**Who and why**
- Navies and port authorities need to find sea mines and place a clearance canister without sending people near them.
- Product: an uncrewed rigid inflatable boat with a tethered underwater vehicle (ROV).
- We are a small firm and build to order, with sensors chosen per customer. Volume: 20 systems a year.

**Boat**
- Fits a berth of 7.0 x 2.7 m; complete system at most 1.7 t dry.
- 15 knots in transit without the ROV; 8 h sorties, of which 2 h are transit.
- Sonar search to both sides.
- Holds station in a 1 knot current.
- Stays afloat with its hull holed; takes slams of 3 g.
- A helmsman can take over in harbour.

**ROV**
- Works at 100 m depth in a 1 knot current.
- At most 3.1 x 0.9 x 1.1 m and 200 kg; a ship's or quay crane launches it separately, with slings.
- Carries and drops one 15 kg canister: 124 mm diameter, 340 mm long, 132 mm across its sway pads, hung by one lug.
- Rises by itself if power fails, canister aboard.
- Supply: 400 V, 6 kW.

**Tether**
- Pull 1,900 N; 100 m recovered within 5 minutes.
- The customer's cable: 14 mm diameter, bend radius at least 140 mm.

**Environment and rules**
- Salt water, spray, and water on deck.
- Collision-regulation lights for a power boat under 12 m.
- Emergency stop aboard and by radio.

**Money and supply**
- Selling price below €650,000; one-off tooling below €50,000.
- We have an ordinary boatbuilder's workshop, with laminating, machining, metal fabrication, plastics and printing in house or nearby. Foundries, moulders, rubber, electronics and marine-equipment suppliers are on call.

---

**What the numbers ask for**

The tether sets the load at the stern: 1,900 N, at any angle the ROV chooses. At 1 knot, 100 m of 14 mm cable drags about 230 N (135 Pa x 1.4 m² x 1.2) and the vehicle about 50 N more. The ROV therefore needs some 280 N ahead. A slam of 3 g loads everything hung inside the hull.

**A hull without a mould**

A laminate hull needs a mould that would take much of the tooling money, and customers will ask for changed openings. I weld the hull from 5052-H32 plate instead: 5 mm bottom, 4 mm topsides, 8 mm transom. Bottom and topsides are developable surfaces, so cut plates roll to shape without pressing.

The air collar is 610 mm in diameter and has eight chambers. The four straight ones alone displace about 2.0 m³, against roughly 1.4 t of fuelled boat without its ROV. At the valves' 0.3 bar the fabric carries 0.03 MPa x 305 mm = 9 N/mm.

**Keeping the tether out of the drive**

An outboard's open propeller would turn where the tether comes down. A waterjet keeps its impeller inside the hull. The winch's drum also stands 325 mm to port. Over the level wind's travel the tether runs 220 to 430 mm off centre, while the reverse bucket and its pin end at 178 mm. Led down to starboard, the cable can still rub on the bucket; a guard has to be worked out.

The diesel gives 115 kW at 3,600 rpm, or 305 N m. An electric clutch lets it drive the generator while the jet stands still. Screw cylinders of 2,500 N work nozzle and bucket. At one end of the nozzle's 30° swing the 120 mm tiller leaves the rod a lever of 89 mm, so that is 223 N m; whether it holds full static thrust is to be tested. The bucket's scoop is round about its pivot, so the jet's pressure on it passes through the pivot; its cylinder still gives about 315 N m at the worst angle. A 300 N tunnel thruster turns the bow.

**Sonar under the keel**

A towed sonar body would add a second cable and winch beside the first. Two 1,200 mm side-scan arrays instead look out through ABS panes in a fairing 324 mm deep under the keel. A transceiver in its sole tracks the ROV.

**Power down the cable**

Six hours at 3 kW is 18 kWh, or about 120 kg of batteries at 150 Wh/kg: too much of a 200 kg vehicle. So the boat feeds the ROV. At 400 V, 6 kW is 15 A. Two 4 mm² cores lose 17 V over 130 m; at 48 V the current would be 125 A.

**The winch**

The core is 320 mm and the sheave's root 280 mm, which keeps the 140 mm bend radius. The cable's top layer lies at 251.5 mm, so 1,900 N needs 478 N m. The motor gives 8.2 N m at 1,750 rpm; through 20:1 and a 4:1 chain, at 86 % efficiency, that is 564 N m. With 17:1 it would be 480 N m, and friction in the sheave asks for 490. The spring brake holds when power goes.

The sheave travels with the level wind, so the cable always meets its groove straight. The wrapped cable presses the 40 mm axle with 2.4 kN. Over 430 mm between cheeks that bends it to 41 MPa. When the ROV leads abeam, the bell mouth's 90° flare passes up to 1.9 kN sideways. Driven directly, the level wind would be rated for 1,400 N and peak at 1,880 N; a 2:1 gearhead, 95 % efficient, raises the rating to 2,660 N. It still moves at 10 mm/s, and the drum asks for 5.

**An ROV that fits the crane**

The shells are 640 mm wide. Side pods with 210 mm ducts would make 1,060 mm, over the limit. So two vertical thrusters stand in wells through the shells, two lateral ones in the keel under nose and tail, and four push from the stern. All eight have the same flooded motor, without gear or shaft seal; one spare serves all.

A welded waist frame of 6 mm plate, with a 10 mm tail plate, carries everything. Electronics sit in one 200 mm tube, whose thinnest wall is 7 mm: at 100 m the hoop stress is 1 MPa x 100 / 7 = 14 MPa. Sonar, camera, lamps, log, transponder, release and wet-mate plugs are bought with a 300 m rating; the tilt drive, depth sensor and tether connector are ordered for 100 m.

The canister hangs from a 10 mm pin between the keel plates, with 3 mm of play a side. A self-locking screw motor pulls the pin with 300 N; the pin rubs on the lug and in its seat, which with 15 kg is about 90 N (2 x 147 N x 0.3). The camera's tilt drive gives 5 N m to a camera of half a kilogram that is held near its middle.

**How twenty a year are made**

- **Flat and folded plate** is laser-cut, from bulkheads to winch cheeks. It needs no tooling.
- **ROV shells and hood** are ABS drawn over plugs, cheap at this volume; their shapes narrow upward for release.
- **Propellers, nacelles and bell mouth** are sintered nylon, because their shapes would each need a mould.
- **Thruster ducts** come to 80 of each of two types a year. That justifies two injection moulds, and asks for 0.55° of draft on the shroud.
- **Motor bases, caps and shafts** are turned, where seals and bushes need true diameters.

Engine, jet, winch motor, sensors, slip ring and connectors are bought.

**Leads, hoses and water on deck**

Boat wiring runs through a 70 mm conduit beside the tank and up inside the mast's front hoop. Console and winch unplug at deck couplers. The generator's converter, the winch inverter and the power unit stand on 150 mm stools. Each bilge line rises through a vented loop above deck. In the ROV every thruster has its own wet-mate plug.

**Building and servicing**

The hull is welded and painted first. Jet, engine, tank and batteries follow through the openings; then console, winch, engine box, collar and mast. The ROV is built separately. All its sockets and its electronics tray sit on the aft cap, so once the housing is lifted out, the pressure tube slides off with nothing inside it unplugged.

**Check against the brief**

The model that follows lacks changes asked for here, such as a stronger guide for the level wind, a stronger winch motor and larger eye bolts for the ROV; all must be in it before release.

- **Berth:** met; the boat is about 6.1 x 2.43 m, with the bell mouth flared on.
- **Mass:** met on estimate, 1,430 to 1,520 kg dry; the first system will be weighed.
- **15 knots:** to be tested.
- **8 h:** two hours at full power take about 63 L and six on station about 28 L; the tank holds some 125 L. To be tested.
- **Search to both sides:** met, one array a side.
- **Station keeping:** to be tested, and a weak spot. The bow tunnel is only about half under water and gives well below 300 N; nozzle and bucket must do most of the work. The current's side force has to be worked out; if they can't hold it, the tunnel must sit lower.
- **Afloat when holed:** met by volume; trim to be tested.
- **3 g:** to be tested, above all on hull panels and engine mounts. Each of the tank's four screws carries about 0.96 kN. Each engine mount, rated for 100 kg, carries about 2.2 kN; its shock rating has to be asked for, and the panels' stress worked out.
- **Helmsman:** met, with wheel and throttle.
- **100 m depth:** met by the pressure tube, which even as a long pipe buckles only at 6 MPa (2 x 70 GPa x (7 / 200)³), by its 36 mm caps, bent to under 30 MPa between their ports, and by the cable, of which about 120 m can leave the drum with five turns left on it. Tilt drive, depth sensor and tether connector are to be tested.
- **1 knot for the ROV:** to be tested. The four stern thrusters should give 680 N together, but the side pair about 240 N, so it must face the current.
- **ROV size:** met, about 2.88 x 0.80 x 0.92 m, over the tether boot and the present eye bolts; larger ones may stand out 50 mm more a side.
- **ROV mass and launch:** mass met on estimate, 174 kg with canister; the lift is missed for a flooded vehicle. At 2 g on two of its four eye bolts, each takes 174 kg of its 400 kg rating, or 246 kg with slings at 45°. That holds for a drained vehicle, so it must leave the water slowly. Since a crane may not wait, the eye bolts must be sized for flooded shells; that load has to be worked out, and their added weight comes off the trim bar.
- **Canister:** met; its 132 mm pads hang in a gap of 138 mm, and the release has 300 N for 90 N.
- **Rising without power:** to be tested. The estimate leaves only 1.5 kg, without the cable's weight, so each vehicle must be trimmed in water with its cable. If the trim bar can't make up for it, the floats must grow.
- **ROV supply:** met at the boat's end of the cable, 6 kW at 400 V.
- **Tether:** pull met while the cable leads steeply down astern: on the drum's top layer, friction in the sheave leaves about 2,190 N, where a 17:1 gearbox would leave 1,860 N. Abeam it is missed, and so it is when the cable leads level astern. There the cable turns 80 to 90° round the bell mouth, and a friction of only 0.2 would leave 1,600 to 1,660 N; at that friction motor and inverter must give 1.8 kW instead of 1.5, and the loss has to be measured before they are chosen. Abeam, the cable also pulls about 370 mm aft of the lead screw and twists the carriage with 0.7 kN m, so guide bar and bush must be sized to take that without jamming, and their friction counted against the level wind's 2,660 N. Bend radius met at the boat, because the bell mouth flares on until the cable can leave level, astern or abeam; a mouth that ended at 30° below level would bend a flatter cable round its edge. At the ROV's tail, where the cable turns upward, the boot is 220 mm long, which is a quarter turn at 140 mm; 110 mm would cover only half of it. The boot makes the vehicle 2.88 m long, and whether it keeps the radius is to be tested. The slowest layer winds at 0.38 m/s, so 100 m takes at most 4.4 minutes.
- **Lights:** met. The front mast leg stands 100 mm ahead of each sidelight, and in line with it would shade about 11° to each side of dead ahead. A bracket therefore holds the light 80 mm outboard of the leg. With radii of 52 mm for the light and 20 mm for the leg, that leaves 8 mm clear. The white all-round light stands 1.5 m above the sidelights; the rules ask for 1 m.
- **Stops:** met, with two buttons and a radio channel.
- **Salt water and spray:** to be tested. Zinc anodes and sealed units are drawn; the anodes' life and the insulation of stainless screws in aluminium have to be worked out.
- **Price and tooling:** not costed yet; both sums have to be worked out before release. The welded hull, drawn shells and common motor serve them; the moulds for console and thruster ducts and the press tools for the collar's curved carriers count against them.

Three limits remain, the first and last of them open. At a tether pull of 1,900 N the water at the transom stands about 30 mm above the deck, and higher when the winch pulls harder, hence stools, coamings and scupper flaps. How high at the motor's peak, 3.5 kN on the drum's top layer and about 5.3 kN on its lowest, has to be worked out, and the inverter set to suit. The boat has no ROV cradle, so it makes fast passages alone. It also has no lifting eyes and must be craned in slings. A sling can slip forward along the rising stem or, drawn toward a single hook, back onto the keel fairing. So the slings' places must be marked on the hull, which the model doesn't show yet, and the two are tied together and hung upright from a spreader; a clear way past the mast has to be worked out.

design.py (build123d, millimetres) builds the pieces and their assembly, and ends with product, the parts list, where each made piece names the folder of its shop programs. Its other words: bodies: what moves as one, the first standing still; joins: how the copies of a body hold; joints: a tree, each at 0 in the pose drawn; stops: copies that meet at the end of a range; loops: pins that close a linkage; couples: gears, screws, belts and cables; cables: drawn only; order: each copy with the way it comes from, and how far; show: about six seconds of the product at work; stands: false if it is held, hung or bolted down; yearly: how many are made in a year; spec: the ratings, loads, sizes and flows of such a product; drives: what moves each axis; tools: tool points with their payload; balances: it walks, flies, swims or balances. Part 1 of 8:

FILE: design.py
"""Mine-clearing system: an uncrewed rigid inflatable boat with a waterjet, a tether winch and an eight-thruster ROV."""

import functools
import math

from build123d import *


X, Y, Z = Vector(1, 0, 0), Vector(0, 1, 0), Vector(0, 0, 1)
SIDES = (-1, 1)  # port, starboard
PITCH = {3: 0.5, 4: 0.7, 5: 0.8, 6: 1, 8: 1.25, 10: 1.5, 12: 1.5, 22: 1, 24: 2}  # ISO 261; M12 to M24 are the fine threads of glands and panel fittings
CLEAR = {3: 3.4, 4: 4.5, 5: 5.5, 6: 6.6, 8: 9, 10: 11, 12: 13.5, 14: 15.5, 22: 22.5}  # ISO 273
SEAM = 0.1  # root gap of a weld, and thickness of a glue line
EDGE_BREAK = 0.3  # chamfer on the open edges of transom, engine box ends and keel plates

BOTTOM_T, TOPSIDE_T, WEB_T, DECK_T, TRANSOM_T = 5, 4, 5, 6, 8
KEEL_Z, DEADRISE = 1444, 20
KEEL = [(5900, KEEL_Z), (1700, KEEL_Z), (1000, 1520), (560, 1775), (325, 2060), (130, 2460)]
KEEL_ROLLS = [3650, 970, 950, 2050]  # radii across the rulings
BOTTOM_RULING = Vector(1.05, 1, math.tan(math.radians(DEADRISE)))
TOPSIDE_Z, TOPSIDE_RULING = 2150, Vector(0, 0.15, 1)
TOPSIDE = [(7000, 905), (2500, 905), (1500, 670), (700, 280), (60, -150)]  # waterline in plan
TRANSOM_X, TRANSOM_TOP = 5664, 2260
STERN_X = TRANSOM_X + TRANSOM_T
DECK_Z, FOREDECK_Z = 1930, 2300
UNDER_DECK = DECK_Z - DECK_T
BULKHEAD_X, FRAME_X, STRINGER_Y = (1350, 2600, 3700), (3150, 4350, 5000), 340
BAY_Y = STRINGER_Y - WEB_T / 2
HALVING_Z = 1750  # where the slots of stringers and bulkheads meet
CONDUIT_D, CONDUIT_X, CONDUIT_Y, CONDUIT_Z, BOW_WAY_Z = 70, (2500, 3800), 440, 1830, 1860
STRINGER_HOLES, STRINGER_HOLE_Z = (1750, 2280, 4020, 4620, 5300), 1800
RAIL_T, RAIL_LIP, RAIL_WALL = 3, 2, 2  # a spray rail's plate, and how far its sharp edge stands out; the wall of light tubes
UPPER_RAIL = [(560, 125, 8), (700, 198, 26), (860, 280, 32), (1040, 362, 36), (1250, 423, 40), (1500, 480, 44), (1780, 533, 48), (2100, 576, 52), (2480, 604, 55), (2900, 614, 55), (4900, 614, 55), (5180, 614, 14)]
LOWER_RAIL = [(1150, 196, 10), (1400, 230, 46), (1750, 265, 52), (2100, 285, 55), (2600, 290, 55), (4600, 290, 55), (4880, 290, 14)]  # x, y of the inner edge, and width
BOW_RAIL = [(520, 63, 8), (650, 112, 24), (790, 152, 26), (915, 182, 8)]  # the lower rail runs on ahead of the tunnel
TUNNEL_X, TUNNEL_Z, TUNNEL_D, TUNNEL_WALL = 1025, 1710, 150, 5
BEZEL = (190, 250)
BOW_POD_SCREWS = (-22, 22)
TRANSDUCER_AT, TRANSDUCER_D = (2000, 175), 95
HULL_GLAND_AT = (2555, 45)
PUMP_X, PUMP_PAD, PUMP_H, PUMP_SPOUT = (2070, 3600, 3770, 4850), (80, 80, 4, 16), 80, Vector(0, 60, 40)  # on the keel: battery bay, tank bay, and both ends of the engine room
PUMP_Z = KEEL_Z + PUMP_PAD[1] / 2 * math.tan(math.radians(DEADRISE)) + PUMP_PAD[2]
BILGE_D, BILGE_Z, BILGE_RUN, LIMBER, DRAIN_AT = 24, 1890, 340, 50, (205, 1545)
LOOP_SPAN, LOOP_H, LOOP_TAIL = 80, 320, 46  # each bilge line rises through the deck in a vented loop, 400 and more above the waterline
LOOPS = [(x, y, way) for x, y, way in zip(PUMP_X, (545, 545, 495, 495), (1, -1, 1, -1))]  # the rising leg, and the way along the boat to the outlet
BILGE_X = [x + way * BILGE_RUN for x, y, way in LOOPS]
BAY_VENT, BAY_VENTS = (50, 3, 330, 110), ((1420, 0), (2440, -545))  # diameter, wall, height and reach: gas leaves the battery bay at its highest end, air enters aft
SCUPPER_Y, SCUPPER, FLAP_SCREWS = 570, (80, 8, 44), [(y, DECK_Z + 58) for y in (-30, 30)]  # width, sill and head above the deck
HULL_ANODE, HULL_ANODE_AT = (200, 80, 20, 55, 8), (450, 1700)  # length, width, thickness, each screw from the middle, and its thread
PAD, PAD_THREAD = (60, 50, 25), 16  # tapped blind, so that no water follows the screw
SMALL_BUSH, LARGE_BUSH, CONDUIT_BUSH = (40, 6), (56, 10), (CONDUIT_D - 2 * RAIL_WALL, 10)  # hole and length of the rubber cable bushes
COUPLER = (-60, 40)  # ends of a deck coupler with its two plugs

# Hatches and what lies under them
HATCH_Y, HATCH_T, HATCH_LAP, HATCH_SCREW, HATCH_R = 334, 6, 30, 21, 12
GROOVE, GROOVE_DEPTH, FOAM_T = (4, 13), 3, 4.5  # from the edge of the opening; metal meets metal with the foam squeezed by a third
COAMING_H = 150
BOW_HATCH, BATTERY_HATCH, CONSOLE_HATCH, TANK_HATCH, ENGINE_HATCH, JET_HATCH = (900, 1250), (1600, 2000), (2064, 2520), (2650, 3655), (3760, 4880), (5000, 5600)
BOW_HATCH_Y = 150
HATCHES = [(BOW_HATCH, BOW_HATCH_Y, FOREDECK_Z), *[(xs, HATCH_Y, DECK_Z) for xs in (BATTERY_HATCH, CONSOLE_HATCH, TANK_HATCH)]]
SHELF_X, SHELF_Z, FLOOR_X = (1640, 2520), 1650, (1720, 1920, 2320)
BATTERY_X, BATTERY_Y, BATTERY, BATTERY_POST = 1820, 110, (330, 172, 220), 130  # BCI group 31
BATTERY_RODS, BATTERY_ROD, BATTERY_BAR_T, FUSE_D = (-215, 0, 215), 240, 8, 60
BATTERY_FRAME, BATTERY_LINER = (356, 460, 10), 3
BOX_X, BOX, BOX_T, BOX_LID_T = 2320, (350, 420, 130), 8, 4
BOX_FEET = [(x, y) for x in (-145, 145) for y in (-222, 222)]
BOX_LID_SCREWS = [(x, y) for x in (-165, 165) for y in (-200, 200)]
BOX_GLANDS = [(y, 90) for y in range(-180, 181, 60)]
COMPUTER, RADIO, RELAY = (150, 100, 50), (100, 60, 30), (90, 70, 70)
BOX_MODULES = (((-30, 95), COMPUTER), ((-60, -110), RADIO), ((-60, -20), RELAY))
BOX_BOARD = (85, -60)
TANK_X, TANK, TANK_T, TANK_Z = 3085, (840, 560, 280), 3, 1575  # behind it, the hatch opens on the bay's bilge pump
TANK_TOP, TANK_SCREWS = TANK_Z + TANK[2], [(x, y) for x in (-360, 360) for y in (-315, 315)]
FILLER_AT, FILLER_TOP, PICK_UP, FUEL_WAY = (350, 150), 2070, (300, -100), 1895
BED_T, ENGINE_BED_Z, BED_KNEE_X, BED_KNEE_Y = 15, 1655, (3990, 4590), 235
SHAFT_Z, FLYWHEEL_X, GENERATOR_RISE = 1625, 4680, 100
GENERATOR_FACE, GENERATOR_FLANGE, GENERATOR_THREAD = -720, (236, 12), 20  # from the flywheel; the square flange and its thickness
GENERATOR_SCREWS = [Vector(GENERATOR_FACE, 100 * s, GENERATOR_RISE + 100 * e) for s in SIDES for e in SIDES]
CLUTCH_D, CLUTCH_LENGTH = 260, 60
MOUNT_X, MOUNT_Y, MOUNT_H, MOUNT_BOLT = (-620, -160), 285, 70, 50
POWER_UNIT, INVERTER, POWER_X, POWER_Y = (420, 150, 220), (260, 130, 160), 4400, 435
INVERTER_X, REGULATOR_X = 4500, 4005  # to port: the winch's inverter, and the generator's converter in a case like the power unit's
STOOLS = [((INVERTER_X, -POWER_Y), INVERTER), ((POWER_X, POWER_Y), POWER_UNIT), ((REGULATOR_X, -POWER_Y), POWER_UNIT)]
STOOL, STOOL_WALL = (480, 100, COAMING_H), 5  # box section; it keeps the 400 V units above water on deck
POWER_Z = DECK_Z + STOOL[2]
EAR, EAR_T = 10, 3.5  # fixing ears of the bought modules
EARTH_AT = Vector(4130, 375, DECK_Z)

# Collar: eight air chambers of CSM-coated polyester, 1670 dtex. At the relief valves' 0.3 bar the weave carries 9 N/mm, a tenth of its strength
TUBE_R, TUBE_WALL, TUBE_CAP, BAND_T = 305, 1.5, 12, 3
TAPE, TAPE_R = 50, TUBE_R - TUBE_WALL - SEAM  # each seam is butted, and glued from inside to a tape or a baffle's rim
CONE_CUFF, VALVE_RISE = 100, 15  # a bent chamber's valve stands so many degrees above its inner seam
BOW_CENTRE, BOW_SLOPE, SHEER_SLOPE = Vector(315, 0, 2690), 18.5, 0.7
BOW_R, BOW_TURN, TUBE_Y = 570, 66, 895  # in plan
MID_LENGTH, AFT_LENGTH, CONE_LENGTH, CONE_TIP = 1830, 1830, 175, 95
BAND_ARC, RIDGE_ARC, RIDGE_R = (12, -150), (-3, -15), 320
SHOULDER_BAND_ARC = (BAND_ARC[0], -168)
CARRIER_R, CARRIER_T = TUBE_R + BAND_T, 3  # the saddle on the topside's edge, in which the collar is bonded from stem to transom
BOW_CARRIER_ARC, SHOULDER_CARRIER_ARC, SIDE_CARRIER_ARC = (-82, -148), (-94, -166), (-86, -120)
WEAR_ARC, FORE_WEAR, AFT_WEAR = (64, 116), (690, 1480), (2010, 5690)  # along the collar from the stem
CLEAT_AT, HANDLES_AT = 1700, (2840, 3320, 3800, 4480)
BOW_PAD, BOW_PAD_Y, FAIRLEAD_AT = [(60, 2780), (40, 2870), (130, 2990), (240, 3045), (330, 2970)], 110, (232, 3035)
VALVE_HOLE = 24
SKIRT_ARC, SKIRT_Y, SKIRT_FOOT = (-151, -172), 615, 80  # the strip that ties the collar to the deck

# Keel fairing
FAIRING_X, FAIRING_Z, FAIRING_T = (2110, 4880), 1115, 3
FAIRING_Y, FAIRING_POINT, WING_Y = 150, 700, 280  # in plan it runs to a point at each end
FAIRING_BOLT_Y, FAIRING_BOLT_X = 258, (2450, 3050, 3940, 4540)
TROUGH_X = (FAIRING_X[0] + FAIRING_POINT, FAIRING_X[1] - FAIRING_POINT)
SONAR, SONAR_AT, SONAR_DIP, SONAR_SCREWS = (1200, 80, 60), Vector(sum(FAIRING_X) / 2, 128, 1260), 20, (-22, 22)  # each array's face looks out, and that far down
PANE_Z, PANE_LAP, PANE_T = (1180, 1315), 15, 4  # the acoustic windows
USBL, USBL_FLANGE, USBL_SCREW_R = (90, 85), (136, 14), 57  # diameter and height: the positioning transceiver looks down through the middle of the sole

# Waterjet
INTAKE_X, RIDE_PLATE_X, RIDE_PLATE_Z, INTAKE_Y, RIDE_PLATE_Y, INTAKE_TOP = 4985, 5340, 1385, 125, 165, 1520
JET_BORE, JET_RING, JET_BOLT_R, JET_SHAFT, JET_JOURNAL, JET_BOSS = 216, 284, 128, 50, 40, 130
JET_BEARING_X, CAP_BOLT_R, CAP_ANGLES, BEARING_CAP_T = 4960, 55, (45, 135, 225, 315), 22
JET_BEARING, JET_NUT = (90, 23), (58, 9)  # QJ308, and the KM8 size of DIN 981
SPLINE, SPLINE_PLAY, SPLINE_LENGTH, COUPLING_END, COUPLING_SCREW = (8, 32, 38, 6), 0.05, 55, 170, Vector(146, 0, 38)  # ISO 14, medium series: teeth, root, tip and tooth width
FRONT_SEAL, BACK_SEAL, FACE_SEAL = (-BEARING_CAP_T, 52, SPLINE[2], 7), (30, 80, JET_SHAFT, 8), (52, 70, JET_SHAFT, 25)  # from the bearing's face; outside, shaft and width
NIPPLE_X, WEEP_X = 26, 45  # grease goes in behind the bearing; what passes the face seal drains before the lip seal
SEA_INLET_AT, SEA_BORE, SEA_HOSE, SEACOCK_Z, SEACOCK_H = (4930, 235), 32, 46, 40, 100  # the engine draws from its own scoop, beside the jet's intake
SEA_THREAD = (41.9, 2.309, 20)  # ISO 228 G 1 1/4: diameter, pitch and length
STEER_X, NOZZLE_LENGTH, TILLER = 5780, 100, (120, 1795)
BUCKET_PIVOT, BUCKET_PIN, BUCKET_Y = (5790, 1650), (5815, 1808), 140
BUCKET_CHEEK = [(5765, 1625), (5765, 1680), (5810, 1740), (5795, 1825), (5835, 1825), (5860, 1808), (5882, 1820), (5945, 1765), (5978, 1690), (5978, 1552), (5930, 1560), (5925, 1630), (5880, 1695), (5835, 1680), (5815, 1625)]
SCOOP_R, SCOOP_T, SCOOP_ARC = 178, 8, (28, 103)  # about the pivot, from upright: raised, it clears jet and tiller; lowered, it covers the jet
ROOF, ROOF_Y = [(5827, 1767), (5877, 1809), (5872, 1815), (5822, 1773)], 86  # lowered, it closes the scoop down to the nozzle, so the jet turns under the hull
BOWL_ANODE, BOWL_ANODE_AT, BUCKET_ANODE_AT = (62, 56, 10, 16, 6), (5717, 1642), (5953, 1620)
CYLINDER_LENGTH, RAM_LENGTH, EYE_W, EYE_SEAT = 330, 365, 19, 10
BALL_D, BALL_IN, BALL_FLANGE, BALL_HOLE, BALL_BOLT_R, GASKET_T = 60, 20, 100, 52, 35, 1  # each cylinder swings in a sealed ball, that far inside the transom
BALL_SEAL, ROD_SEAL = (-13, -8, 33), (17, 31, 13)  # from, to and outer radius
PIN_D, PIN_THREAD = 12, 16  # ISO 7379
BUCKET_ROD_Y = -(BUCKET_Y + 10 + EYE_SEAT)
EXHAUST_AT, EXHAUST_D = (-450, 1795), 76
RISER = [Vector(x, -190, z) for x, z in ((-10, 320), (-10, 775), (100, 775), (100, 600))]  # about the flywheel: it spills 550 above the waterline, and water joins on its way down

# Engine box and mast
ENGINE_BOX_X, ENGINE_BOX_Y, ENGINE_BOX_TOP, ENGINE_BOX_T = (3745, 4915), 530, 2572, 4
ENGINE_BOX_SCREWS = [(x, y) for x in (3800, 4300, 4850) for y in (-552, 552)]
ENGINE_LID_X, ENGINE_LID_Y = (3820, 4840), 380
MAST_D, MAST_WALL, MAST_BEND, MAST_Y, MAST_TOP_Y, MAST_TOP = 40, 3, 130, 470, 280, 4270
MAST_FOOT_X, MAST_FOOT_T, MAST_BOLT_X = (4450, 4910), 20, (4560, 4680, 4800)
MAST_Z = ENGINE_BOX_TOP + MAST_FOOT_T / 2
KNEE_Z = 3180
FRONT_LEG, AFT_LEG = (4490, 4690, 5045), (4870, 4830, 5195)  # x at foot, knee and head
RUNG_Z, RUNG_H, RUNG_T, SIDELIGHT_X, SIDELIGHT_LEAD = (2840, 3050), 30, 12, 4720, 2935
SIDELIGHT_Y, LIGHT_BRACKET = 550, (50, 15)  # outboard, so that the front leg doesn't shade it; the bracket's width and thickness
LENS_Z, LENS_ARC = (88, 140), 112.5  # a sidelight shines from dead ahead to two points abaft the beam
PLATFORM_X, PLATFORM_Y, PLATFORM_T, PLATFORM_WAY = (4990, 5270), 190, 12, (5105, 45)
PLATFORM_Z = MAST_TOP + MAST_D / 2 + PLATFORM_T
TURRET_AT, MAST_CAMERA_AT, FLOOD_AT, WHIP_AT, GNSS_AT = (5200, 0), (5040, -30), (5110, -60), (5190, 160), (5190, -160)
GUARD_HOOP, GUARD_HOOP_Y, GUARD_HOOP_D, WHIP_TOP = (5075, 5245, 4470), 105, 18, 4770
BRIDGE, BRIDGE_X = (40, 230, 8), 5180  # across both guard hoops, for the white all-round light
BRIDGE_TOP = GUARD_HOOP[2] + GUARD_HOOP_D / 2 + BRIDGE[2]

# Console
CONSOLE_Y, CONSOLE_WALL, CONSOLE_R = 300, 6, 20
BEAD, BEAD_R, BEAD_H = [(2215, 2770), (2268, 2812)], 20, 4  # a moulded rib slants across each side
CONSOLE_Z, SCREEN_LEAN, WHEEL_TILT = DECK_Z + HATCH_T, 11, 22
SCREEN_FOOT, SCREEN_SEAT, SCREEN_LOW, SCREEN_H, SCREEN_T = Vector(2175, 0, 2750), 125, 25, 630, 6
DASH_TOP, DASH_LENGTH = Vector(2335, 0, 2850), 175
SCREEN_UP = Vector(math.sin(math.radians(SCREEN_LEAN)), 0, math.cos(math.radians(SCREEN_LEAN)))
HELM_WAY = Vector(math.cos(math.radians(WHEEL_TILT)), 0, math.sin(math.radians(WHEEL_TILT)))
DASH_DOWN = Y.cross(HELM_WAY)
WHEEL_D, WHEEL_OUT = 400, 155
CONSOLE_SCREWS = [(x, y) for x in (2140, 2380) for y in (-240, 240)]
CONSOLE_WAYS, ACCESS_AT, ACCESS_D = [(2140, y) for y in (60, 120, 180)], Vector(2440, 0, 2250), 210
ACCESS_SCREW_R, ACCESS_SCREWS = 117, range(30, 360, 60)
SCREEN_PADS, SCREEN_ROWS, SCREEN_CLAMP, SCREEN_STRIP_T, SCREEN_PAD_T = (-220, 0, 220), (38, 88), (28, 98), 5, 8
SCREEN_SCREWS = [(y, up) for y in SCREEN_PADS for up in SCREEN_ROWS]
HELM_SCREWS, HELM_LEAD, HELM_Y, HELM_PLATE, HELM_PLATE_T = [(x, y) for x in (35, 98) for y in (-72, 72)], (65, 0), 85, (24, 134), 8
STOP_ON_DASH, THROTTLE_AT = (85, 190), (2330, 2770)
THROTTLE_T, LEVER_LENGTH, LEVER_SWING = 28, 95, 60  # upright is neutral; forward raises the bucket and then the revs, aft lowers it
KEY_ON_DASH = (85, -190)
CONSOLE_X, CONSOLE_RAIL_OUT, CONSOLE_RAIL_Y, CONSOLE_RAIL_Z, CONSOLE_RAIL_THREAD = 2085, 48, 200, (2440, 2690), 14

# Tether winch
WINCH_X, WINCH_Y, WINCH_T = (4930, 5655), 590, 10
WINCH_Z = DECK_Z + WINCH_T
WINCH_SCREWS = [(x, y) for x in (4970, 5400, 5620) for y in (-515, 515)]
WINCH_MID = -325  # the drum stands to port, so that the tether falls beside jet and bucket; its other widths are taken from here
CHEEK_Y, MOTOR_CHEEK_Y, DRUM_AT = 145, 285, (5240, 2255)
CHEEK_OUT, MOTOR_FACE = CHEEK_Y + WINCH_T, MOTOR_CHEEK_Y + WINCH_T
BAR_MID, BAR_HALF, BAR_THREAD = (MOTOR_CHEEK_Y - CHEEK_Y) / 2, (MOTOR_CHEEK_Y + CHEEK_Y) / 2, 24
DRUM_CORE, DRUM_FLANGE, DRUM_WIDTH, DRUM_T, TETHER_D, LAYERS, TURNS = 320, 570, 230, 8, 14, 7, 15
WOUND_R = DRUM_CORE / 2 + (LAYERS - 0.5) * TETHER_D + 0.5
SLIP_SEAT, SLIP_SET, SLIP_ARM = (24, 20), 7, 180
DRUM_SHAFT, DRUM_BORE, DRUM_SHAFT_Y, DRUM_COLLAR, DRUM_WAY = 40, 16, (-210, 300), 48, -103
BEARING_BOLT, INSERT_SET, LEAD_WAY = 72, 44, (8, 25)  # the lead leaves the shaft that far inboard of the hole in the core, by a hole that wide
KEY, KEY_Y, KEYWAY_DEPTH = (12, 8, 63), 221, 5  # DIN 6885, form B
WINCH_MOTOR_AT, WINCH_MOTOR_BOLT, WINCH_MOTOR_FLANGE = (5552, 2166), 55, 72  # 324.4 from the drum, for 66 links; its underside stands higher than the stools
TAKE_UP, MOTOR_WASHER = (-4, 9), (16, 8.4, 1.6)  # the motor slides that far in its slots, and a jack screw pushes it aft to set the chain's slack
JACK_BLOCK, JACK_OUT, JACK_GAP, JACK_LENGTH = (28, 40, 20), 10, 8, 50  # out from the cheek, high and thick; the screw from the cheek, the block from the motor's flange
BEARING_RING, DRUM_FLOAT = (2, 51.2), 3  # the inner ring's ends from the mounting face; the starboard shoulder locates the shaft, the port one stands clear
CHAIN_PITCH, SPROCKET_TEETH, TOOTH_W, CHAIN_Y = 19.05, (12, 48), 11, 220  # ISO 606 12B
PINION, WHEEL = (30, 52, 24, 8), (DRUM_SHAFT, 80, 58, KEY[0])  # bore, hub, its length, and key
LEAD_AT, GUIDE_AT, GUIDE_D, GUIDE_BUSH, GUIDE_BOLT = (5580, 2340), (5580, 2275), 25, (40, 112), 25.5
SHEAVE_AT, SHEAVE_D, SHEAVE_ROOT, SHEAVE_W, AXLE_D, AXLE_WASHER = (5760, 2340), 320, 20 * TETHER_D, 40, 40, (50, 4)
CARRIAGE_Y, CARRIAGE_T, LEVEL_TRAVEL, LEAD = SHEAVE_W / 2 + 1, 8, 105, 4
CARRIAGE_OUT = CARRIAGE_Y + CARRIAGE_T
CARRIAGE = [(5542, 2205), (5620, 2205), (5650, 2275), (5780, 2275), (5895, 2232), (5983, 2247), (5966, 2345), (5892, 2484), (5785, 2534), (5740, 2530), (5542, 2415)]
SPACER_D, KEEPER_ANGLES, CARRIAGE_TIES = 20, (5, 40), ((5590, 2226), (5575, 2395))  # the keepers stand 2 off the sheave's rim, aft of upright
ON_SHEAVE, WRAP = (SHEAVE_ROOT + TETHER_D) / 2 + 0.2, (2.2, 80)  # the tether's radius there; where it meets and leaves the sheave, from upright
BELL_RUN, BELL_THROAT, BELL_FLARE, BELL_WALL = 110, 20, 90, 8  # that far on, a bell mouth keeps it in the groove's plane, and flares at the radius of the sheave's root
BELL_NECK, BELL_BOLTS = [(-17, -10), (18, -10), (18, -72), (54, -72), (54, 30), (22, 45), (-17, 22)], ((36, -55), (36, 5))
BELL_END = 6080  # its upper lip stops here, for the tether never leads upward
TRANSOM_NOTCH = (140, 2195)  # half width and floor, for the sheave's travel
SHEAVE_ARM = [(5640, WINCH_Z), (5640, 2270), (5810, 2270), (5810, 2385), (5520, 2385)]  # it reaches over the transom
NUT_BOLT, LEVEL_MOTOR_BOLT, LEVEL_PILOT, STOP_D = 20, 25, 36, 32
COVER_T, COVER_Y, COVER_TOP, COVER_STEP = 4, 540, 2628, 2545
COVER_OPENING = 2520  # top of the opening aft
COVER = [(4945, WINCH_Z), (4945, COVER_STEP), (5160, COVER_STEP), (5250, COVER_TOP), (5625, COVER_TOP), (5652, 2570), (5652, WINCH_Z)]
COVER_SCREWS = [(x, y) for x in (5010, 5590) for y in (-COVER_Y - 27, COVER_Y + 27)]
GRAB_RAIL, GRAB_RAIL_Y, GRAB_RAIL_D = [(5135, COVER_STEP), (5135, 2600), (5215, 2690), (5530, 2690), (5530, COVER_TOP)], 400, 20
RAIL_BAR_Z, RAIL_BAR_T = (2642, 2658), 8
POLE_X, POLE_D, POLE_FOOT, POLE_TOP, POLE_KNEE = 5595, 32, 2535, 3330, (62, 72)
WINCH_STOP_AT, WINCH_WAYS, INSPECTION_AT = (5050, 300), [(5035, y) for y in range(60, 261, 50)], (5340, 190)

# ROV, in its own coordinates: x aft from the nose plate, z up from the waist
ROV = Location((3730, WINCH_MID, 449))
WAIST, WAIST_T, WAIST_Y, FLANGE_T = 38, 6, 345, 6
TAIL_X, SPIDER_T = 2168, 10
TAIL_SLOT = ((2126, 2158), (70, 172))  # between the two slots, both waist plates take the tether's pull
WAIST_PLAN = [(WAIST_T, 262), (200, WAIST_Y), (1720, WAIST_Y), (TAIL_X, 190)]
RIM = WAIST + FLANGE_T
FLANGE_X = (140, 2132)
UPPER_SHELL = dict(wall=4, axis=6, profile=[(160, 0), (190, 320), (1680, 320), (2110, 135), (2120, 0)], radii=[170, 500, 60])
LOWER_SHELL = dict(wall=5, axis=-56, profile=[(160, 0), (190, 320), (1700, 320), (2110, 190), (2120, 0)], radii=[100, 500, 50])
SHELL_SCREW_X, SHELL_SCREW_Y = range(330, 1681, 135), 331
SHELL_SCREWS = [(x, s * SHELL_SCREW_Y) for x in SHELL_SCREW_X for s in SIDES]
UPPER_NACELLE = [(1790, 0), (1790, 45), (1900, 95), (2050, 95), (2135, 66), (2135, 0)]
LOWER_NACELLE = [(1790, 0), (1790, 15), (1920, 55), (2080, 55), (2135, 48), (2135, 0)]
NACELLE_RADII = [6, 200, 150, 8]
SOLE_WINDOW = ((1865, 2020), (-25, 25), 20)  # along, across and corner radius: it lets the powder out through a lower nacelle's sole
HOOD_Z, HOOD_FRONT, HOOD_T = 333, -80, 3
HOOD = dict(axis=286, profile=[(-190, 0), (-170, 95), (20, 185), (250, 178), (465, 68), (470, 0)], radii=[40, 260, 330, 12])
SHELF_TOP, HOOD_WAY, HOOD_SCREWS = 329, 108, [(x, y) for x in (-45, 70) for y in (-60, 60)]
GUSSET_Y, GUSSET_X, UPPER_GUSSET, LOWER_GUSSET = 110, 132, SHELF_TOP - WAIST_T - WAIST, 170
DOME_R, DOME_T, DOME_Z, DOME_RING_R, DOME_BOLT_R, DOME_FLANGE_T, NOSE_FLAT = 250, 5, 11, 276, 263, 10, -252
DOME_BOLTS = [(DOME_BOLT_R * math.cos(math.radians(a)), DOME_Z + DOME_BOLT_R * math.sin(math.radians(a))) for a in (15, 55, 90, 125, 165, 230, 310)]
LAMP_AT, LAMP_D, LAMP_EAR = [(s * y, z) for y, z in ((228, 228), (252, -178)) for s in SIDES], 50, 36
TILT_AT, YOKE_Y, YOKE_T, CAMERA_D, TILT_BOLT = (-110, 45), 75, 4, 60, 27  # the camera looks over the guard
YOKE_SCREWS = [(y, TILT_AT[1] + z) for y in (-45, 45) for z in (-18, 18)]
GUARD_D, GUARD_Z, GUARD_X, GUARD_SCREWS, CHIN_Z = 22, -18, (-290, 330), (250, 305), -405
GUARD_R, CHIN_R, CHIN_Y = 300, 230, 120  # and down between the two chin bars
KEEL_Y, KEEL_TOP, POST_X, POST_Y, POST_D = 69, -272, (330, 1750), 45, 20
KEEL_PLATE = [(-30, -447), (-30, -262), (12, -258), (50, -212), (140, -212), (180, KEEL_TOP), (1790, KEEL_TOP), (1900, -245), (1990, -198), (2100, -198), (2165, -260), (2165, -375), (2100, -440), (1990, -440),
              (1915, -365), (1845, -308), (1815, -308), (1810, -350), (1690, -350), (1685, -308), (1560, -308), (1490, -390), (1480, -437), (200, -437), (160, -447)]
KEEL_BLOCK, CHIN_BLOCK = (40, 25), (20, 40)  # along the vehicle, and high
CHIN_BLOCK_Y = CHIN_Y + CHIN_BLOCK[1] / 2
KEEL_WINDOWS, KEEL_WINDOW_Z = ((300, 420), (480, 690), (730, 965), (1085, 1320)), (-405, -305)
SIDE_THRUSTER_AT, WELL_X = ((85, -330), (2045, -318)), (580, 1580)
CANISTER_AT, BALLAST_AT, LOG_AT, BEACON_AT = (375, -371), (1025, -358), (1400, -385), (1750, -333)
TRIM_BAR, TRIM_CLAMP = (45, 590), (20, 100)  # diameter and length; thickness and height
CANISTER, CANISTER_LUG = (124, 340), (10, 24)  # diameter and length; thickness and width
RELEASE_AT, RELEASE, RELEASE_PIN, RELEASE_STROKE, PAYLOAD_DROP = (420, -288), ((-65, 50), 32), (10, 72), 26, 120
BELLY_PITCH, KEEL_SHIM, SWAY_PLAY = 25, (70, 20, 2), 3  # the shims take up what welding and paint leave of the gap beside each unit
BELLY_Y = KEEL_Y - KEEL_SHIM[2]
BELLY_UNITS = (RELEASE_AT, BALLAST_AT, LOG_AT, BEACON_AT)
KEEL_SCREWS = [(x + e * BELLY_PITCH, z) for x, z in BELLY_UNITS for e in SIDES]
LUG_X, LUG_SCREWS = (435, 1575), (-16, 10)  # the upper screw is an eye bolt
EYE_THREAD, LIFTING_BLOCK = (10, 30), (40, 20)  # diameter and length; width and thickness of the block behind the band
LONG_ANODE, SHORT_ANODE = (180, 26, 10, 60, 6), (90, 26, 10, 28, 6)
WAIST_ANODES = ((1070, LONG_ANODE), (1270, LONG_ANODE), (1665, SHORT_ANODE))
TETHER_Z, GRIP_THREAD, BOOT, BELLY_WAYS = 14, 28, (180, 400), (440, 1400, 1792)  # the boot's ends: its length is a quarter turn at 140
VENT_D, HOOD_VENT, NACELLE_VENT, DOME_VENT = 6, 120, 1975, 238  # the flooded fairings let their air out at the top
HEAD_X, HEAD_THREAD, CROWN_VENT = 1320, (32, 1.5, 18), 1080  # the transponder's head, with its thread's diameter, pitch and length; the upper shell's vent
HOUSING_X, HOUSING_Z, HOUSING_D, HOUSING_BORE, HOUSING_LENGTH, SEAL_BORE = 1080, 163, 200, 184, 552, 186
CAP_D, CAP_T, SPIGOT, TIE_R, SOCKET_R, FOOT_T = 232, 16, 20, 106, (60, 36), 4
PORTS, SOCKET_H, DEPTH_AT = {12: 12, 24: 24}, 24, (0, 72)  # each thread with its length; how far a mated plug stands out
TIES = [(s * TIE_R / math.sqrt(2), t * TIE_R / math.sqrt(2)) for t in SIDES for s in SIDES]
SOCKETS = [(r * math.cos(math.radians(a)), r * math.sin(math.radians(a))) for r in SOCKET_R for a in (22.5 + 45 * k for k in range(8))]  # the outer ring serves the thrusters
CAP_PORTS = [*[(at, 12) for at in SOCKETS], ((0, 0), 24), (DEPTH_AT, 24)]
HOUSING_END = HOUSING_LENGTH / 2 + CAP_T
FOOT_SCREW, TIE_LENGTH = (HOUSING_END + 30, 55), 610
TRAY_LENGTH, TRAY_Y, TRAY_T, TRAY_Z, TRAY_SCREW_Y, GAP_PAD_T = 490, 89.8, 5, -8, 74, 2
CONVERTER, ROV_COMPUTER, DRIVER = (240, 110, 48), (90, 60, 25), (64, 30, 16)
DRIVER_X, DRIVER_Y = 172, (54, 18, -18, -54)  # four on the tray and four under it
ROV_BOARD_X, ROV_COMPUTER_X, CONVERTER_X, TRAY_WAY = -150, -20, -70, ((88, 130), (-50, 50))
SADDLE, SADDLE_POST = (320, 110), 50  # the converter's heat sink lies in the bottom of the tube
SADDLE_Z, SADDLE_POSTS = TRAY_Z - TRAY_T - SADDLE_POST, [(e * 150, s * 46) for e in SIDES for s in SIDES]
FLOAT_X, FLOAT_SECTION = (440, 1640), [(132, 38), (279, 38), (279, 142), (215, 228), (132, 278)]
BELLY_FLOAT_X, BELLY_FLOAT_SECTION = (465, 965), [(120, -38), (120, -230), (215, -168), (288, -62), (288, -38)]  # they carry the payload
BOARD, BOARD_HOLES, STANDOFF = (100, 80, 1.6), [(x, y) for x in (-45, 45) for y in (-35, 35)], 10
BOARD_PLUGS = {"supply": (-28, -31), "pulses": (16, -31), "bus": (42, 0), "outputs": (0, 31), "sensors": (-42, 0)}

# Thrusters: all eight have the same flooded motor
STERN_OFFSET, STERN_DUCT, TUNNEL_DUCT = 155, (300, 291, 100), (210, 200.6, 165)  # outside, bore, length
DRAFT = math.tan(math.radians(0.55))
HUB_D, HUB_T, HUB_BOLT_R, DUCT_LUG_R, DUCT_SEAT = 84, 4.5, 28, 117, 22
HUB_BOLTS, HUB_WAY = (30, 150, 270), 90
GATE_ANGLE, GATE_RELIEF = 210, 8  # a duct is gated on its bolt circle; the vestige stands free in a hole of the spider, so the hub seats flat
LEAD_SLOT, PLUG_WAY = 10, 24  # a lead is laid into its slots from the side; every closed hole on its way passes its plug
BUSH_LENGTH, THRUST_WASHER, RUNNER, RUNNER_THREAD = 12, (28, 10.5, 2), (28, 5.3, 3), 11  # outside, bore and thickness; 190 N press a washer with 0.4 MPa
BASE_D, PILOT_D, STATOR_SEAT, BUSH_D, SHAFT_D, SHAFT_HEAD = 72, 30, 30, 14, 10, (14, 2)
BASE_Z, STATOR_Z, ROTOR_Z = (2, HUB_T, 20, 24, 58), (24, 54), (22, 60.2, 68)
STATOR_D, ROTOR_D, PROP_SCREW_R, PROP_SEAT = 62, 76, 22, 74
LINER_D, LINER_WAY, NACELLE_T = 220, 58, 3


# Features


def aim(at, way, across=None):
    """A place whose z points that way."""
    return Location(Plane(origin=Vector(at), x_dir=across, z_dir=way))


def spot(place, point):
    return (place * Location(Vector(point))).position


def way_of(place, way=Z):
    return spot(place, way) - place.position


def side_plane(y):
    """Sketch coordinates are x and z; its normal is -y."""
    return Plane.XZ.offset(-y)


def polar(radius, degrees, z=0):
    return Vector(radius * math.cos(math.radians(degrees)), radius * math.sin(math.radians(degrees)), z)


def block(xs, ys, zs, mode=Mode.ADD):
    with Locations((min(xs), min(ys), min(zs))):
        Box(*(abs(b - a) for a, b in (xs, ys, zs)), align=Align.MIN, mode=mode)


def rod(at, way, d, length, mode=Mode.ADD):
    with Locations(aim(at, way)):
        Cylinder(d / 2, length, align=(Align.CENTER, Align.CENTER, Align.MIN), mode=mode)


def bore(at, way, d, length):
    rod(at, way, d, length, Mode.SUBTRACT)


def tap(at, way, d, depth):
    """A blind thread, with three pitches of core hole under it."""
    bore(at, way, d, depth)
    bore(at, way, d - PITCH[d], depth + 3 * PITCH[d])


def path(points, radii=None):
    """Lines through the points, with a radius at each corner; without radii, as fair as the corners allow."""
    points = [Vector(p) for p in points]
    radii = radii if isinstance(radii, list) else [radii] * len(points)
    edges, start = [], points[0]
    for a, b, c, radius in zip(points, points[1:], points[2:], radii):
        run = min((a - b).length, (c - b).length) / 2 - 10 if radius is None else radius * math.tan(math.radians((b - a).get_angle(c - b)) / 2)
        into, out = b + (a - b).normalized() * run, b + (c - b).normalized() * run
        edges += [Edge.make_line(start, into), Edge.make_tangent_arc(into, b - a, out)] if run else [Edge.make_line(start, b)]
        start = out
    return edges + [Edge.make_line(start, points[-1])]


def outline(plane, points, radii=0):
    """A closed polygon on the plane, with rounded corners."""
    points = [Vector(*p) for p in points]
    middle = (points[0] + points[-1]) / 2
    return plane * Face(Wire(path([middle, *points, middle], radii))).clean()


def window(plane, us, vs, radius):
    return outline(plane, [(us[0], vs[0]), (us[1], vs[0]), (us[1], vs[1]), (us[0], vs[1])], radius)


def beside(points, radii, gap):
    """The same line a gap to its left, and the radii that its corners then have."""
    points = [Vector(*p) for p in points]
    left = [Z.cross(b - a).normalized() for a, b in zip(points, points[1:])]
    corners = [p + (m + n) * (gap / (1 + m.dot(n))) for p, m, n in zip(points[1:], left, left[1:])]
    moved = [points[0] + left[0] * gap, *corners, points[-1] + left[-1] * gap]
    return [(p.X, p.Y) for p in moved], [r - gap * math.copysign(1, m.cross(n).Z) for r, m, n in zip(radii, left, left[1:])]


def strip(plane, points, thickness, radius):
    """The section of a bent sheet: the points are one face, the metal lies to their left, the radius is inside."""
    turns = [(Vector(*b) - Vector(*a)).cross(Vector(*c) - Vector(*b)).Z for a, b, c in zip(points, points[1:], points[2:])]
    radii = [radius + thickness * (turn > 0) for turn in turns]
    other, other_radii = beside(points, radii, thickness)
    return outline(plane, [*points, *other[::-1]], [0, *radii, 0, 0, *other_radii[::-1], 0])


def spun(profile, radii=0):
    """The half section of a round piece, as radius and height."""
    return outline(Plane.XZ, profile, radii)


def both_sides(half):
    """The plan of something symmetric, from its starboard half."""
    return [*half, *[(x, -y) for x, y in half[::-1]]]


def bent_tube(edges, d, wall=None):
    with BuildPart() as tube:
        with BuildSketch(Plane(edges[0] @ 0, z_dir=edges[0] % 0)):
            Circle(d / 2)
            if wall:
                Circle(d / 2 - wall, mode=Mode.SUBTRACT)
        sweep(path=Wire(edges))
    return tube.part


def mirrored(piece):
    with BuildPart() as other:
        add(piece)
        mirror(about=Plane.XZ, mode=Mode.REPLACE)
    return other.part


def make_sleeve(d, inside, length):
    with BuildPart() as sleeve:
        rod((0, 0, 0), Z, d, length)
        bore((0, 0, 0), Z, inside, length)
    return sleeve.part


# Standard parts


@functools.cache
def make_screw(d, length):
    """ISO 4762."""
    head = {3: 5.5, 4: 7, 5: 8.5, 6: 10, 8: 13, 10: 16}[d]
    with BuildPart() as screw:
        rod((0, 0, 0), Z, head, d)
        rod((0, 0, 0), -Z, d, length)
        with BuildSketch(Plane.XY.offset(d)):
            RegularPolygon(0.4 * d, 6, major_radius=False)
        extrude(amount=-0.55 * d, mode=Mode.SUBTRACT)
    return screw.part


@functools.cache
def make_hex_screw(d, length):
    """ISO 4017."""
    flats, height = {8: (13, 5.3), 14: (21, 8.8)}[d]
    with BuildPart() as screw:
        with BuildSketch():
            RegularPolygon(flats / 2, 6, major_radius=False)
        extrude(amount=height)
        rod((0, 0, 0), -Z, d, length)
    return screw.part


@functools.cache
def make_round_screw(d, length):
    """ISO 7380; the smallest is a pan-head tapping screw."""
    head, height = {2.9: (5.5, 2.4), 5: (9.5, 2.75), 6: (10.5, 3.3), 8: (14, 4.4)}[d]
    with BuildPart() as screw:
        revolve(spun([(0, -length), (d / 2, -length), (d / 2, 0), (head / 2, 0), (head / 2, height / 3), (head / 4, height), (0, height)]), Axis.Z)
    return screw.part


@functools.cache
def make_nut(d):
    """ISO 7040, self-locking."""
    flats, hexagon, height = {6: (10, 5.2, 7), 8: (13, 6.8, 9.2), 10: (16, 8.4, 11.4), 12: (18, 10.8, 14.4), 14: (21, 12.8, 17)}[d]
    with BuildPart() as nut:
        add(make_lock_nut(d, flats, hexagon))
        add(make_sleeve(0.9 * flats, d, height))
    return nut.part


@functools.cache
def make_lock_nut(d, flats, height):
    with BuildPart() as nut:
        with BuildSketch():
            RegularPolygon(flats / 2, 6, major_radius=False)
            Circle(d / 2, mode=Mode.SUBTRACT)
        extrude(amount=height)
    return nut.part


@functools.cache
def make_stud(d, length):
    """Set screws and threaded rod."""
    with BuildPart() as stud:
        rod((0, 0, 0), -Z, d, length)
    return stud.part


@functools.cache
def make_shoulder_screw(shoulder):
    """ISO 7379, with an M10 end; the origin is the foot of the shoulder."""
    with BuildPart() as screw:
        rod((0, 0, 0), -Z, 10, PIN_THREAD)
        rod((0, 0, 0), Z, PIN_D - 0.04, shoulder)
        rod((0, 0, shoulder), Z, 18, 8)
        with BuildSketch(Plane.XY.offset(shoulder + 8)):
            RegularPolygon(3, 6, major_radius=False)
        extrude(amount=-5, mode=Mode.SUBTRACT)
    return screw.part


@functools.cache
def make_gland(thread):
    with BuildPart() as gland:
        revolve(spun([(3.3, -thread), (6, -thread), (6, 5.5), (8.4, 5.5), (8.4, 17), (6, 22), (3.3, 22)]), Axis.Z)
        with BuildSketch():
            RegularPolygon(7.5, 6, major_radius=False)
            Circle(5, mode=Mode.SUBTRACT)
        extrude(amount=3.5)
    return gland.part


@functools.cache
def make_cable_bush(size):
    """z = 0 is the underside of its flange. Polyurethane sealant beds it, and fills it round the cables."""
    r, length = size[0] / 2, size[1]
    with BuildPart() as bush:
        revolve(spun([(r - 3, -length), (r - SEAM, -length), (r - SEAM, 0), (r + 3, 0), (r + 3, 3), (r - 3, 3)]), Axis.Z)
    return bush.part


@functools.cache
def make_module(size, screw):
    """A cased electrical unit with a fixing ear at each end."""
    length, width, height = size
    with BuildPart() as module:
        extrude(window(Plane.XY, (-length / 2, length / 2), (-width / 2, width / 2), 5), height, Z)
        extrude(window(Plane.XY, (-length / 2 - 2 * EAR, length / 2 + 2 * EAR), (-12, 12), 5), EAR_T, Z)
        for at in ears(size):
            bore(at, Z, CLEAR[screw], EAR_T)
        for k in range(-2, 3):
            block((-length / 2 + 8, length / 2 - 8), (k * width / 6 - 1.5, k * width / 6 + 1.5), (height - 4, height), Mode.SUBTRACT)
    return module.part


def ears(size, at=(0, 0, 0)):
    return [Vector(at) + X * s * (size[0] / 2 + EAR) for s in SIDES]


def make_board():
    with BuildPart() as board:
        extrude(window(Plane.XY, (-BOARD[0] / 2, BOARD[0] / 2), (-BOARD[1] / 2, BOARD[1] / 2), 0), BOARD[2], Z)
        for x, y in BOARD_HOLES:
            bore((x, y, 0), Z, 3.2, BOARD[2])
    return board.part


@functools.cache
def make_pillar(d, length):
    """Hexagon spacer, male and female."""
    with BuildPart() as pillar:
        with BuildSketch():
            RegularPolygon({3: 5.5, 4: 7}[d] / 2, 6, major_radius=False)
        extrude(amount=length)
        rod((0, 0, 0), -Z, d, 1.5 * d)
        bore((0, 0, length), -Z, d, d + 4)
    return pillar.part


def make_eye_bolt():
    """Its eye swivels into the pull, so it keeps its rating square to the shank. Eye and screw are drawn as one."""
    with BuildPart() as bolt:
        rod((0, 0, 0), -Z, *EYE_THREAD)
        rod((0, 0, 0), Z, 28, 9)
        with Locations((0, 0, 25)):
            Torus(17.5, 5, rotation=(0, 90, 0))
    return bolt.part


def anode_holes(size):
    return [X * e * size[3] for e in SIDES]


@functools.cache
def make_anode(size):
    length, width, thickness = size[:3]
    with BuildPart() as anode:
        extrude(window(Plane.XY, (-length / 2, length / 2), (-width / 2, width / 2), 12), thickness, Z)
        for at in anode_holes(size):
            bore(at, Z, CLEAR[size[4]], thickness)
    return anode.part


# The hull's moulded shape: bottom and topside are each a developable surface


def ruled(points, ruling, inward, grow, radii=None):
    way = ruling.normalized()
    line = [p - way * p.dot(way) for p in points]
    far = inward - way * inward.dot(way)
    rim = Wire([*path(line, radii), *path([line[-1], line[-1] + far, line[0] + far, line[0]], 0)])
    return Solid.extrude(Face(rim.offset_2d(grow, Kind.INTERSECTION) if grow else rim).translate(way * -2000), way * 12000)


@functools.cache
def bottom_form(grow=0):
    return ruled([Vector(x, 0, z) for x, z in KEEL], BOTTOM_RULING, Z * 2500, grow, KEEL_ROLLS)


@functools.cache
def topside_form(grow=0):
    return ruled([Vector(x, y, TOPSIDE_Z) for x, y in TOPSIDE], TOPSIDE_RULING, Y * -1500, grow)


@functools.cache
def half_hull(bottom=0, topside=0, keel=SEAM / 2):
    return bottom_form(bottom) & topside_form(topside) & Solid.make_box(TRANSOM_X - 0.1, 1500, 1600, Plane((0, keel, 1000)))


def on_bottom(x, y, out=0):
    """A point that far outside the inner face of the bottom plates, and the outward normal there."""
    point, normal = min(bottom_form().find_intersection_points(Axis((x, abs(y), 0), Z)), key=lambda hit: hit[0].Z)
    point, side = point + normal * out, math.copysign(1, y)
    return Vector(point.X, side * point.Y, point.Z), Vector(normal.X, side * normal.Y, normal.Z)


def at_tunnel(off=Vector(), out=0):
    """Where a cross line that far off the tunnel's axis leaves the starboard bottom, and the normal there."""
    return max(bottom_form(out).find_intersection_points(Axis((TUNNEL_X + off.X, 0, TUNNEL_Z + off.Y), Y)), key=lambda hit: hit[0].Y)


def tunnel_opening():
    """The plate is cut square, so the opening clears the slanting tube at both of its faces."""
    hits = [at_tunnel(polar(TUNNEL_D / 2 + SEAM, a), BOTTOM_T) for a in range(0, 360, 15)]
    outer = Edge.make_spline([(at.X, 0, at.Z) for at in (point - normal * BOTTOM_T for point, normal in hits)], periodic=True)
    return Solid.extrude(Face(Wire([outer])), Y * 800), Solid.make_cylinder(TUNNEL_D / 2 + SEAM, 800, Plane((TUNNEL_X, 0, TUNNEL_Z), z_dir=Y))


def hull_section(plane, drop=0):
    """The starboard half of the room inside plates and collar carrier, on that plane; a deck meets the carrier that much higher."""
    room = half_hull(-SEAM, -SEAM, 0) & Face.make_rect(14000, 14000, plane)
    return min(room.cut(collar_envelope(BAND_T + CARRIER_T + 2 * SEAM).translate(Z * -drop)).faces(), key=lambda face: face.bounding_box().min.Y)


# The collar's centre line, from the stem down the starboard side
BOW_OUT = Vector(-math.cos(math.radians(BOW_SLOPE)), 0, math.sin(math.radians(BOW_SLOPE)))
BOW_PLANE = Plane(BOW_CENTRE - BOW_OUT * BOW_R, x_dir=BOW_OUT, z_dir=BOW_OUT.cross(Y))
BOW_END = BOW_PLANE.from_local_coords(polar(BOW_R, BOW_TURN))
BOW_WAY = BOW_PLANE.z_dir.cross(BOW_END - BOW_PLANE.origin).normalized()
SIDE_WAY = Vector(math.cos(math.radians(SHEER_SLOPE)), 0, -math.sin(math.radians(SHEER_SLOPE)))
SHOULDER_START = BOW_END + BOW_WAY * 2 * TUBE_CAP
SHOULDER_END = SHOULDER_START + (BOW_WAY + SIDE_WAY) * ((TUBE_Y - SHOULDER_START.Y) / BOW_WAY.Y)
SHOULDER_TURN = BOW_WAY.get_angle(SIDE_WAY) / 2
SHOULDER_R = (SHOULDER_END - SHOULDER_START).length / 2 / math.sin(math.radians(SHOULDER_TURN))
SHOULDER_OUT = (BOW_WAY - SIDE_WAY).normalized()
SHOULDER_CENTRE = (SHOULDER_START + SHOULDER_END) / 2 - SHOULDER_OUT * SHOULDER_R * math.cos(math.radians(SHOULDER_TURN))
BOW_JOINT = BOW_R * math.radians(BOW_TURN) + TUBE_CAP
SIDE_JOINT = BOW_JOINT + 2 * SHOULDER_R * math.radians(SHOULDER_TURN) + 2 * TUBE_CAP


@functools.cache
def collar_line():
    return Wire([Edge.make_tangent_arc(BOW_CENTRE, Y, BOW_END), Edge.make_line(BOW_END, SHOULDER_START), Edge.make_tangent_arc(SHOULDER_START, BOW_WAY, SHOULDER_END),
                 Edge.make_line(SHOULDER_END, SHOULDER_END + SIDE_WAY * (TUBE_CAP + MID_LENGTH + AFT_LENGTH))])


def flip(v, side):
    return Vector(v.X, side * v.Y, v.Z)


BENDS = [(BOW_JOINT + TUBE_CAP, SIDE_JOINT - TUBE_CAP, Axis(SHOULDER_CENTRE, BOW_WAY.cross(SIDE_WAY)), SHOULDER_R), (0, BOW_JOINT - TUBE_CAP, Axis(BOW_PLANE.origin, BOW_PLANE.z_dir), BOW_R)]  # from, to, axis, radius


def on_collar(run):
    """The cross plane that far along the collar, to port if negative: x is outboard, y up. It doesn't twist."""
    side, share, out = math.copysign(1, run), abs(run) / collar_line().length, Y
    for start, end, axis, radius in BENDS:
        out = out.rotate(Axis((0, 0, 0), axis.direction), -math.degrees((end - min(max(abs(run), start), end)) / radius))
    return Plane(flip(collar_line() @ share, side), x_dir=flip(out, side), z_dir=flip(collar_line() % share, side) * side)


def aft_on_collar(run):
    """A place on the centre line, whose z runs toward the stern."""
    return aim(on_collar(run).origin, on_collar(run).z_dir * math.copysign(1, run))

def round_collar(run, degrees, radius):
    """A place on the collar's skin: z points out of it, x along the collar."""
    plane = on_collar(run)
    point = plane.from_local_coords(polar(radius, degrees))
    return aim(point, point - plane.origin, plane.z_dir)


def shoulder_place(side):
    return aim(flip(SHOULDER_CENTRE, side), flip(BOW_WAY.cross(SIDE_WAY), side), flip(SHOULDER_OUT, side))


def straight_place(side, run):
    """For the straight chambers: x along the collar, with the valve (-y) inboard and 30 degrees up."""
    start, up = flip(SHOULDER_END + SIDE_WAY * (TUBE_CAP + run), side), SIDE_WAY.cross(Y)
    valve = Y * -side * math.cos(math.radians(30)) + up * math.sin(math.radians(30))
    return aim(start, valve.cross(SIDE_WAY), SIDE_WAY)


@functools.cache
def collar_envelope(grow):
    return Solid.sweep(Face(Wire.make_circle(TUBE_R + grow, Plane(BOW_CENTRE, z_dir=Y))), collar_line())


# Hull pieces


def plating(room):
    """Those of its faces that lie in the bottom."""
    return Shell([face for face in room.faces() if all(abs(face.normal_at(u, 0.5).dot(BOTTOM_RULING)) < 1e-6 for u in (0.3, 0.6))])


@functools.cache
def bottom_plating():
    notch = [(INTAKE_X - SEAM, -9), (5700, -9), (5700, RIDE_PLATE_Y + SEAM), (RIDE_PLATE_X - SEAM, RIDE_PLATE_Y + SEAM), (RIDE_PLATE_X - SEAM, INTAKE_Y + SEAM), (INTAKE_X - SEAM, INTAKE_Y + SEAM)]
    room = half_hull().cut(*tunnel_opening(), Solid.extrude(outline(Plane.XY, notch), Z * 1600))
    with BuildPart() as plate:
        add(Solid.thicken(plating(room), BOTTOM_T))
        for x in FAIRING_BOLT_X:
            bore(*on_bottom(x, FAIRING_BOLT_Y, -2), CLEAR[8], BOTTOM_T + 4)
    return plate.part


def make_bottom_plate(side):
    holes = [(HULL_GLAND_AT, 12.5), (SEA_INLET_AT, SEA_THREAD[0] + 0.6)] if side > 0 else [(TRANSDUCER_AT, 24.5)]
    with BuildPart() as plate:
        add(bottom_plating() if side > 0 else mirrored(bottom_plating()))
        for (x, y), d in holes:
            bore(*on_bottom(x, side * y, -2), d, BOTTOM_T + 4)
    return plate.part


def bilge_outlet(x):
    """On the outside of the starboard topside."""
    return aim(*max(topside_form(TOPSIDE_T + SEAM / 2).find_intersection_points(Axis((x, 0, BILGE_Z), Y)), key=lambda hit: hit[0].Y))


@functools.cache
def topside_plating():
    room = half_hull(-SEAM).cut(collar_envelope(BAND_T + CARRIER_T + SEAM / 2).rotate(Axis(X * TRANSOM_X, Z), 0.04).translate(X * 0.4))  # forward, the square edge meets the carrier with its outer corner
    faces = [face for face in room.faces() if abs(face.normal_at().dot(TOPSIDE_RULING)) < 1e-6 and face.normal_at().Y > 0.5 and face.bounding_box().max.Z < 2500]
    return Solid.thicken(Shell(faces), TOPSIDE_T)


def make_topside(side):
    with BuildPart() as plate:
        add(topside_plating() if side > 0 else mirrored(topside_plating()))
        for place in map(bilge_outlet, BILGE_X if side > 0 else ()):
            bore(place.position, way_of(place, -Z), 24.5, 2 * TOPSIDE_T)
    return plate.part


def hull_anode(side):
    return aim((STERN_X, side * HULL_ANODE_AT[0], HULL_ANODE_AT[1]), X, Y)


def hull_anode_screws():
    return [spot(hull_anode(s), at) for s in SIDES for at in anode_holes(HULL_ANODE)]


def flap_screws():
    return [Vector(STERN_X, s * SCUPPER_Y + y, z) for s in SIDES for y, z in FLAP_SCREWS]
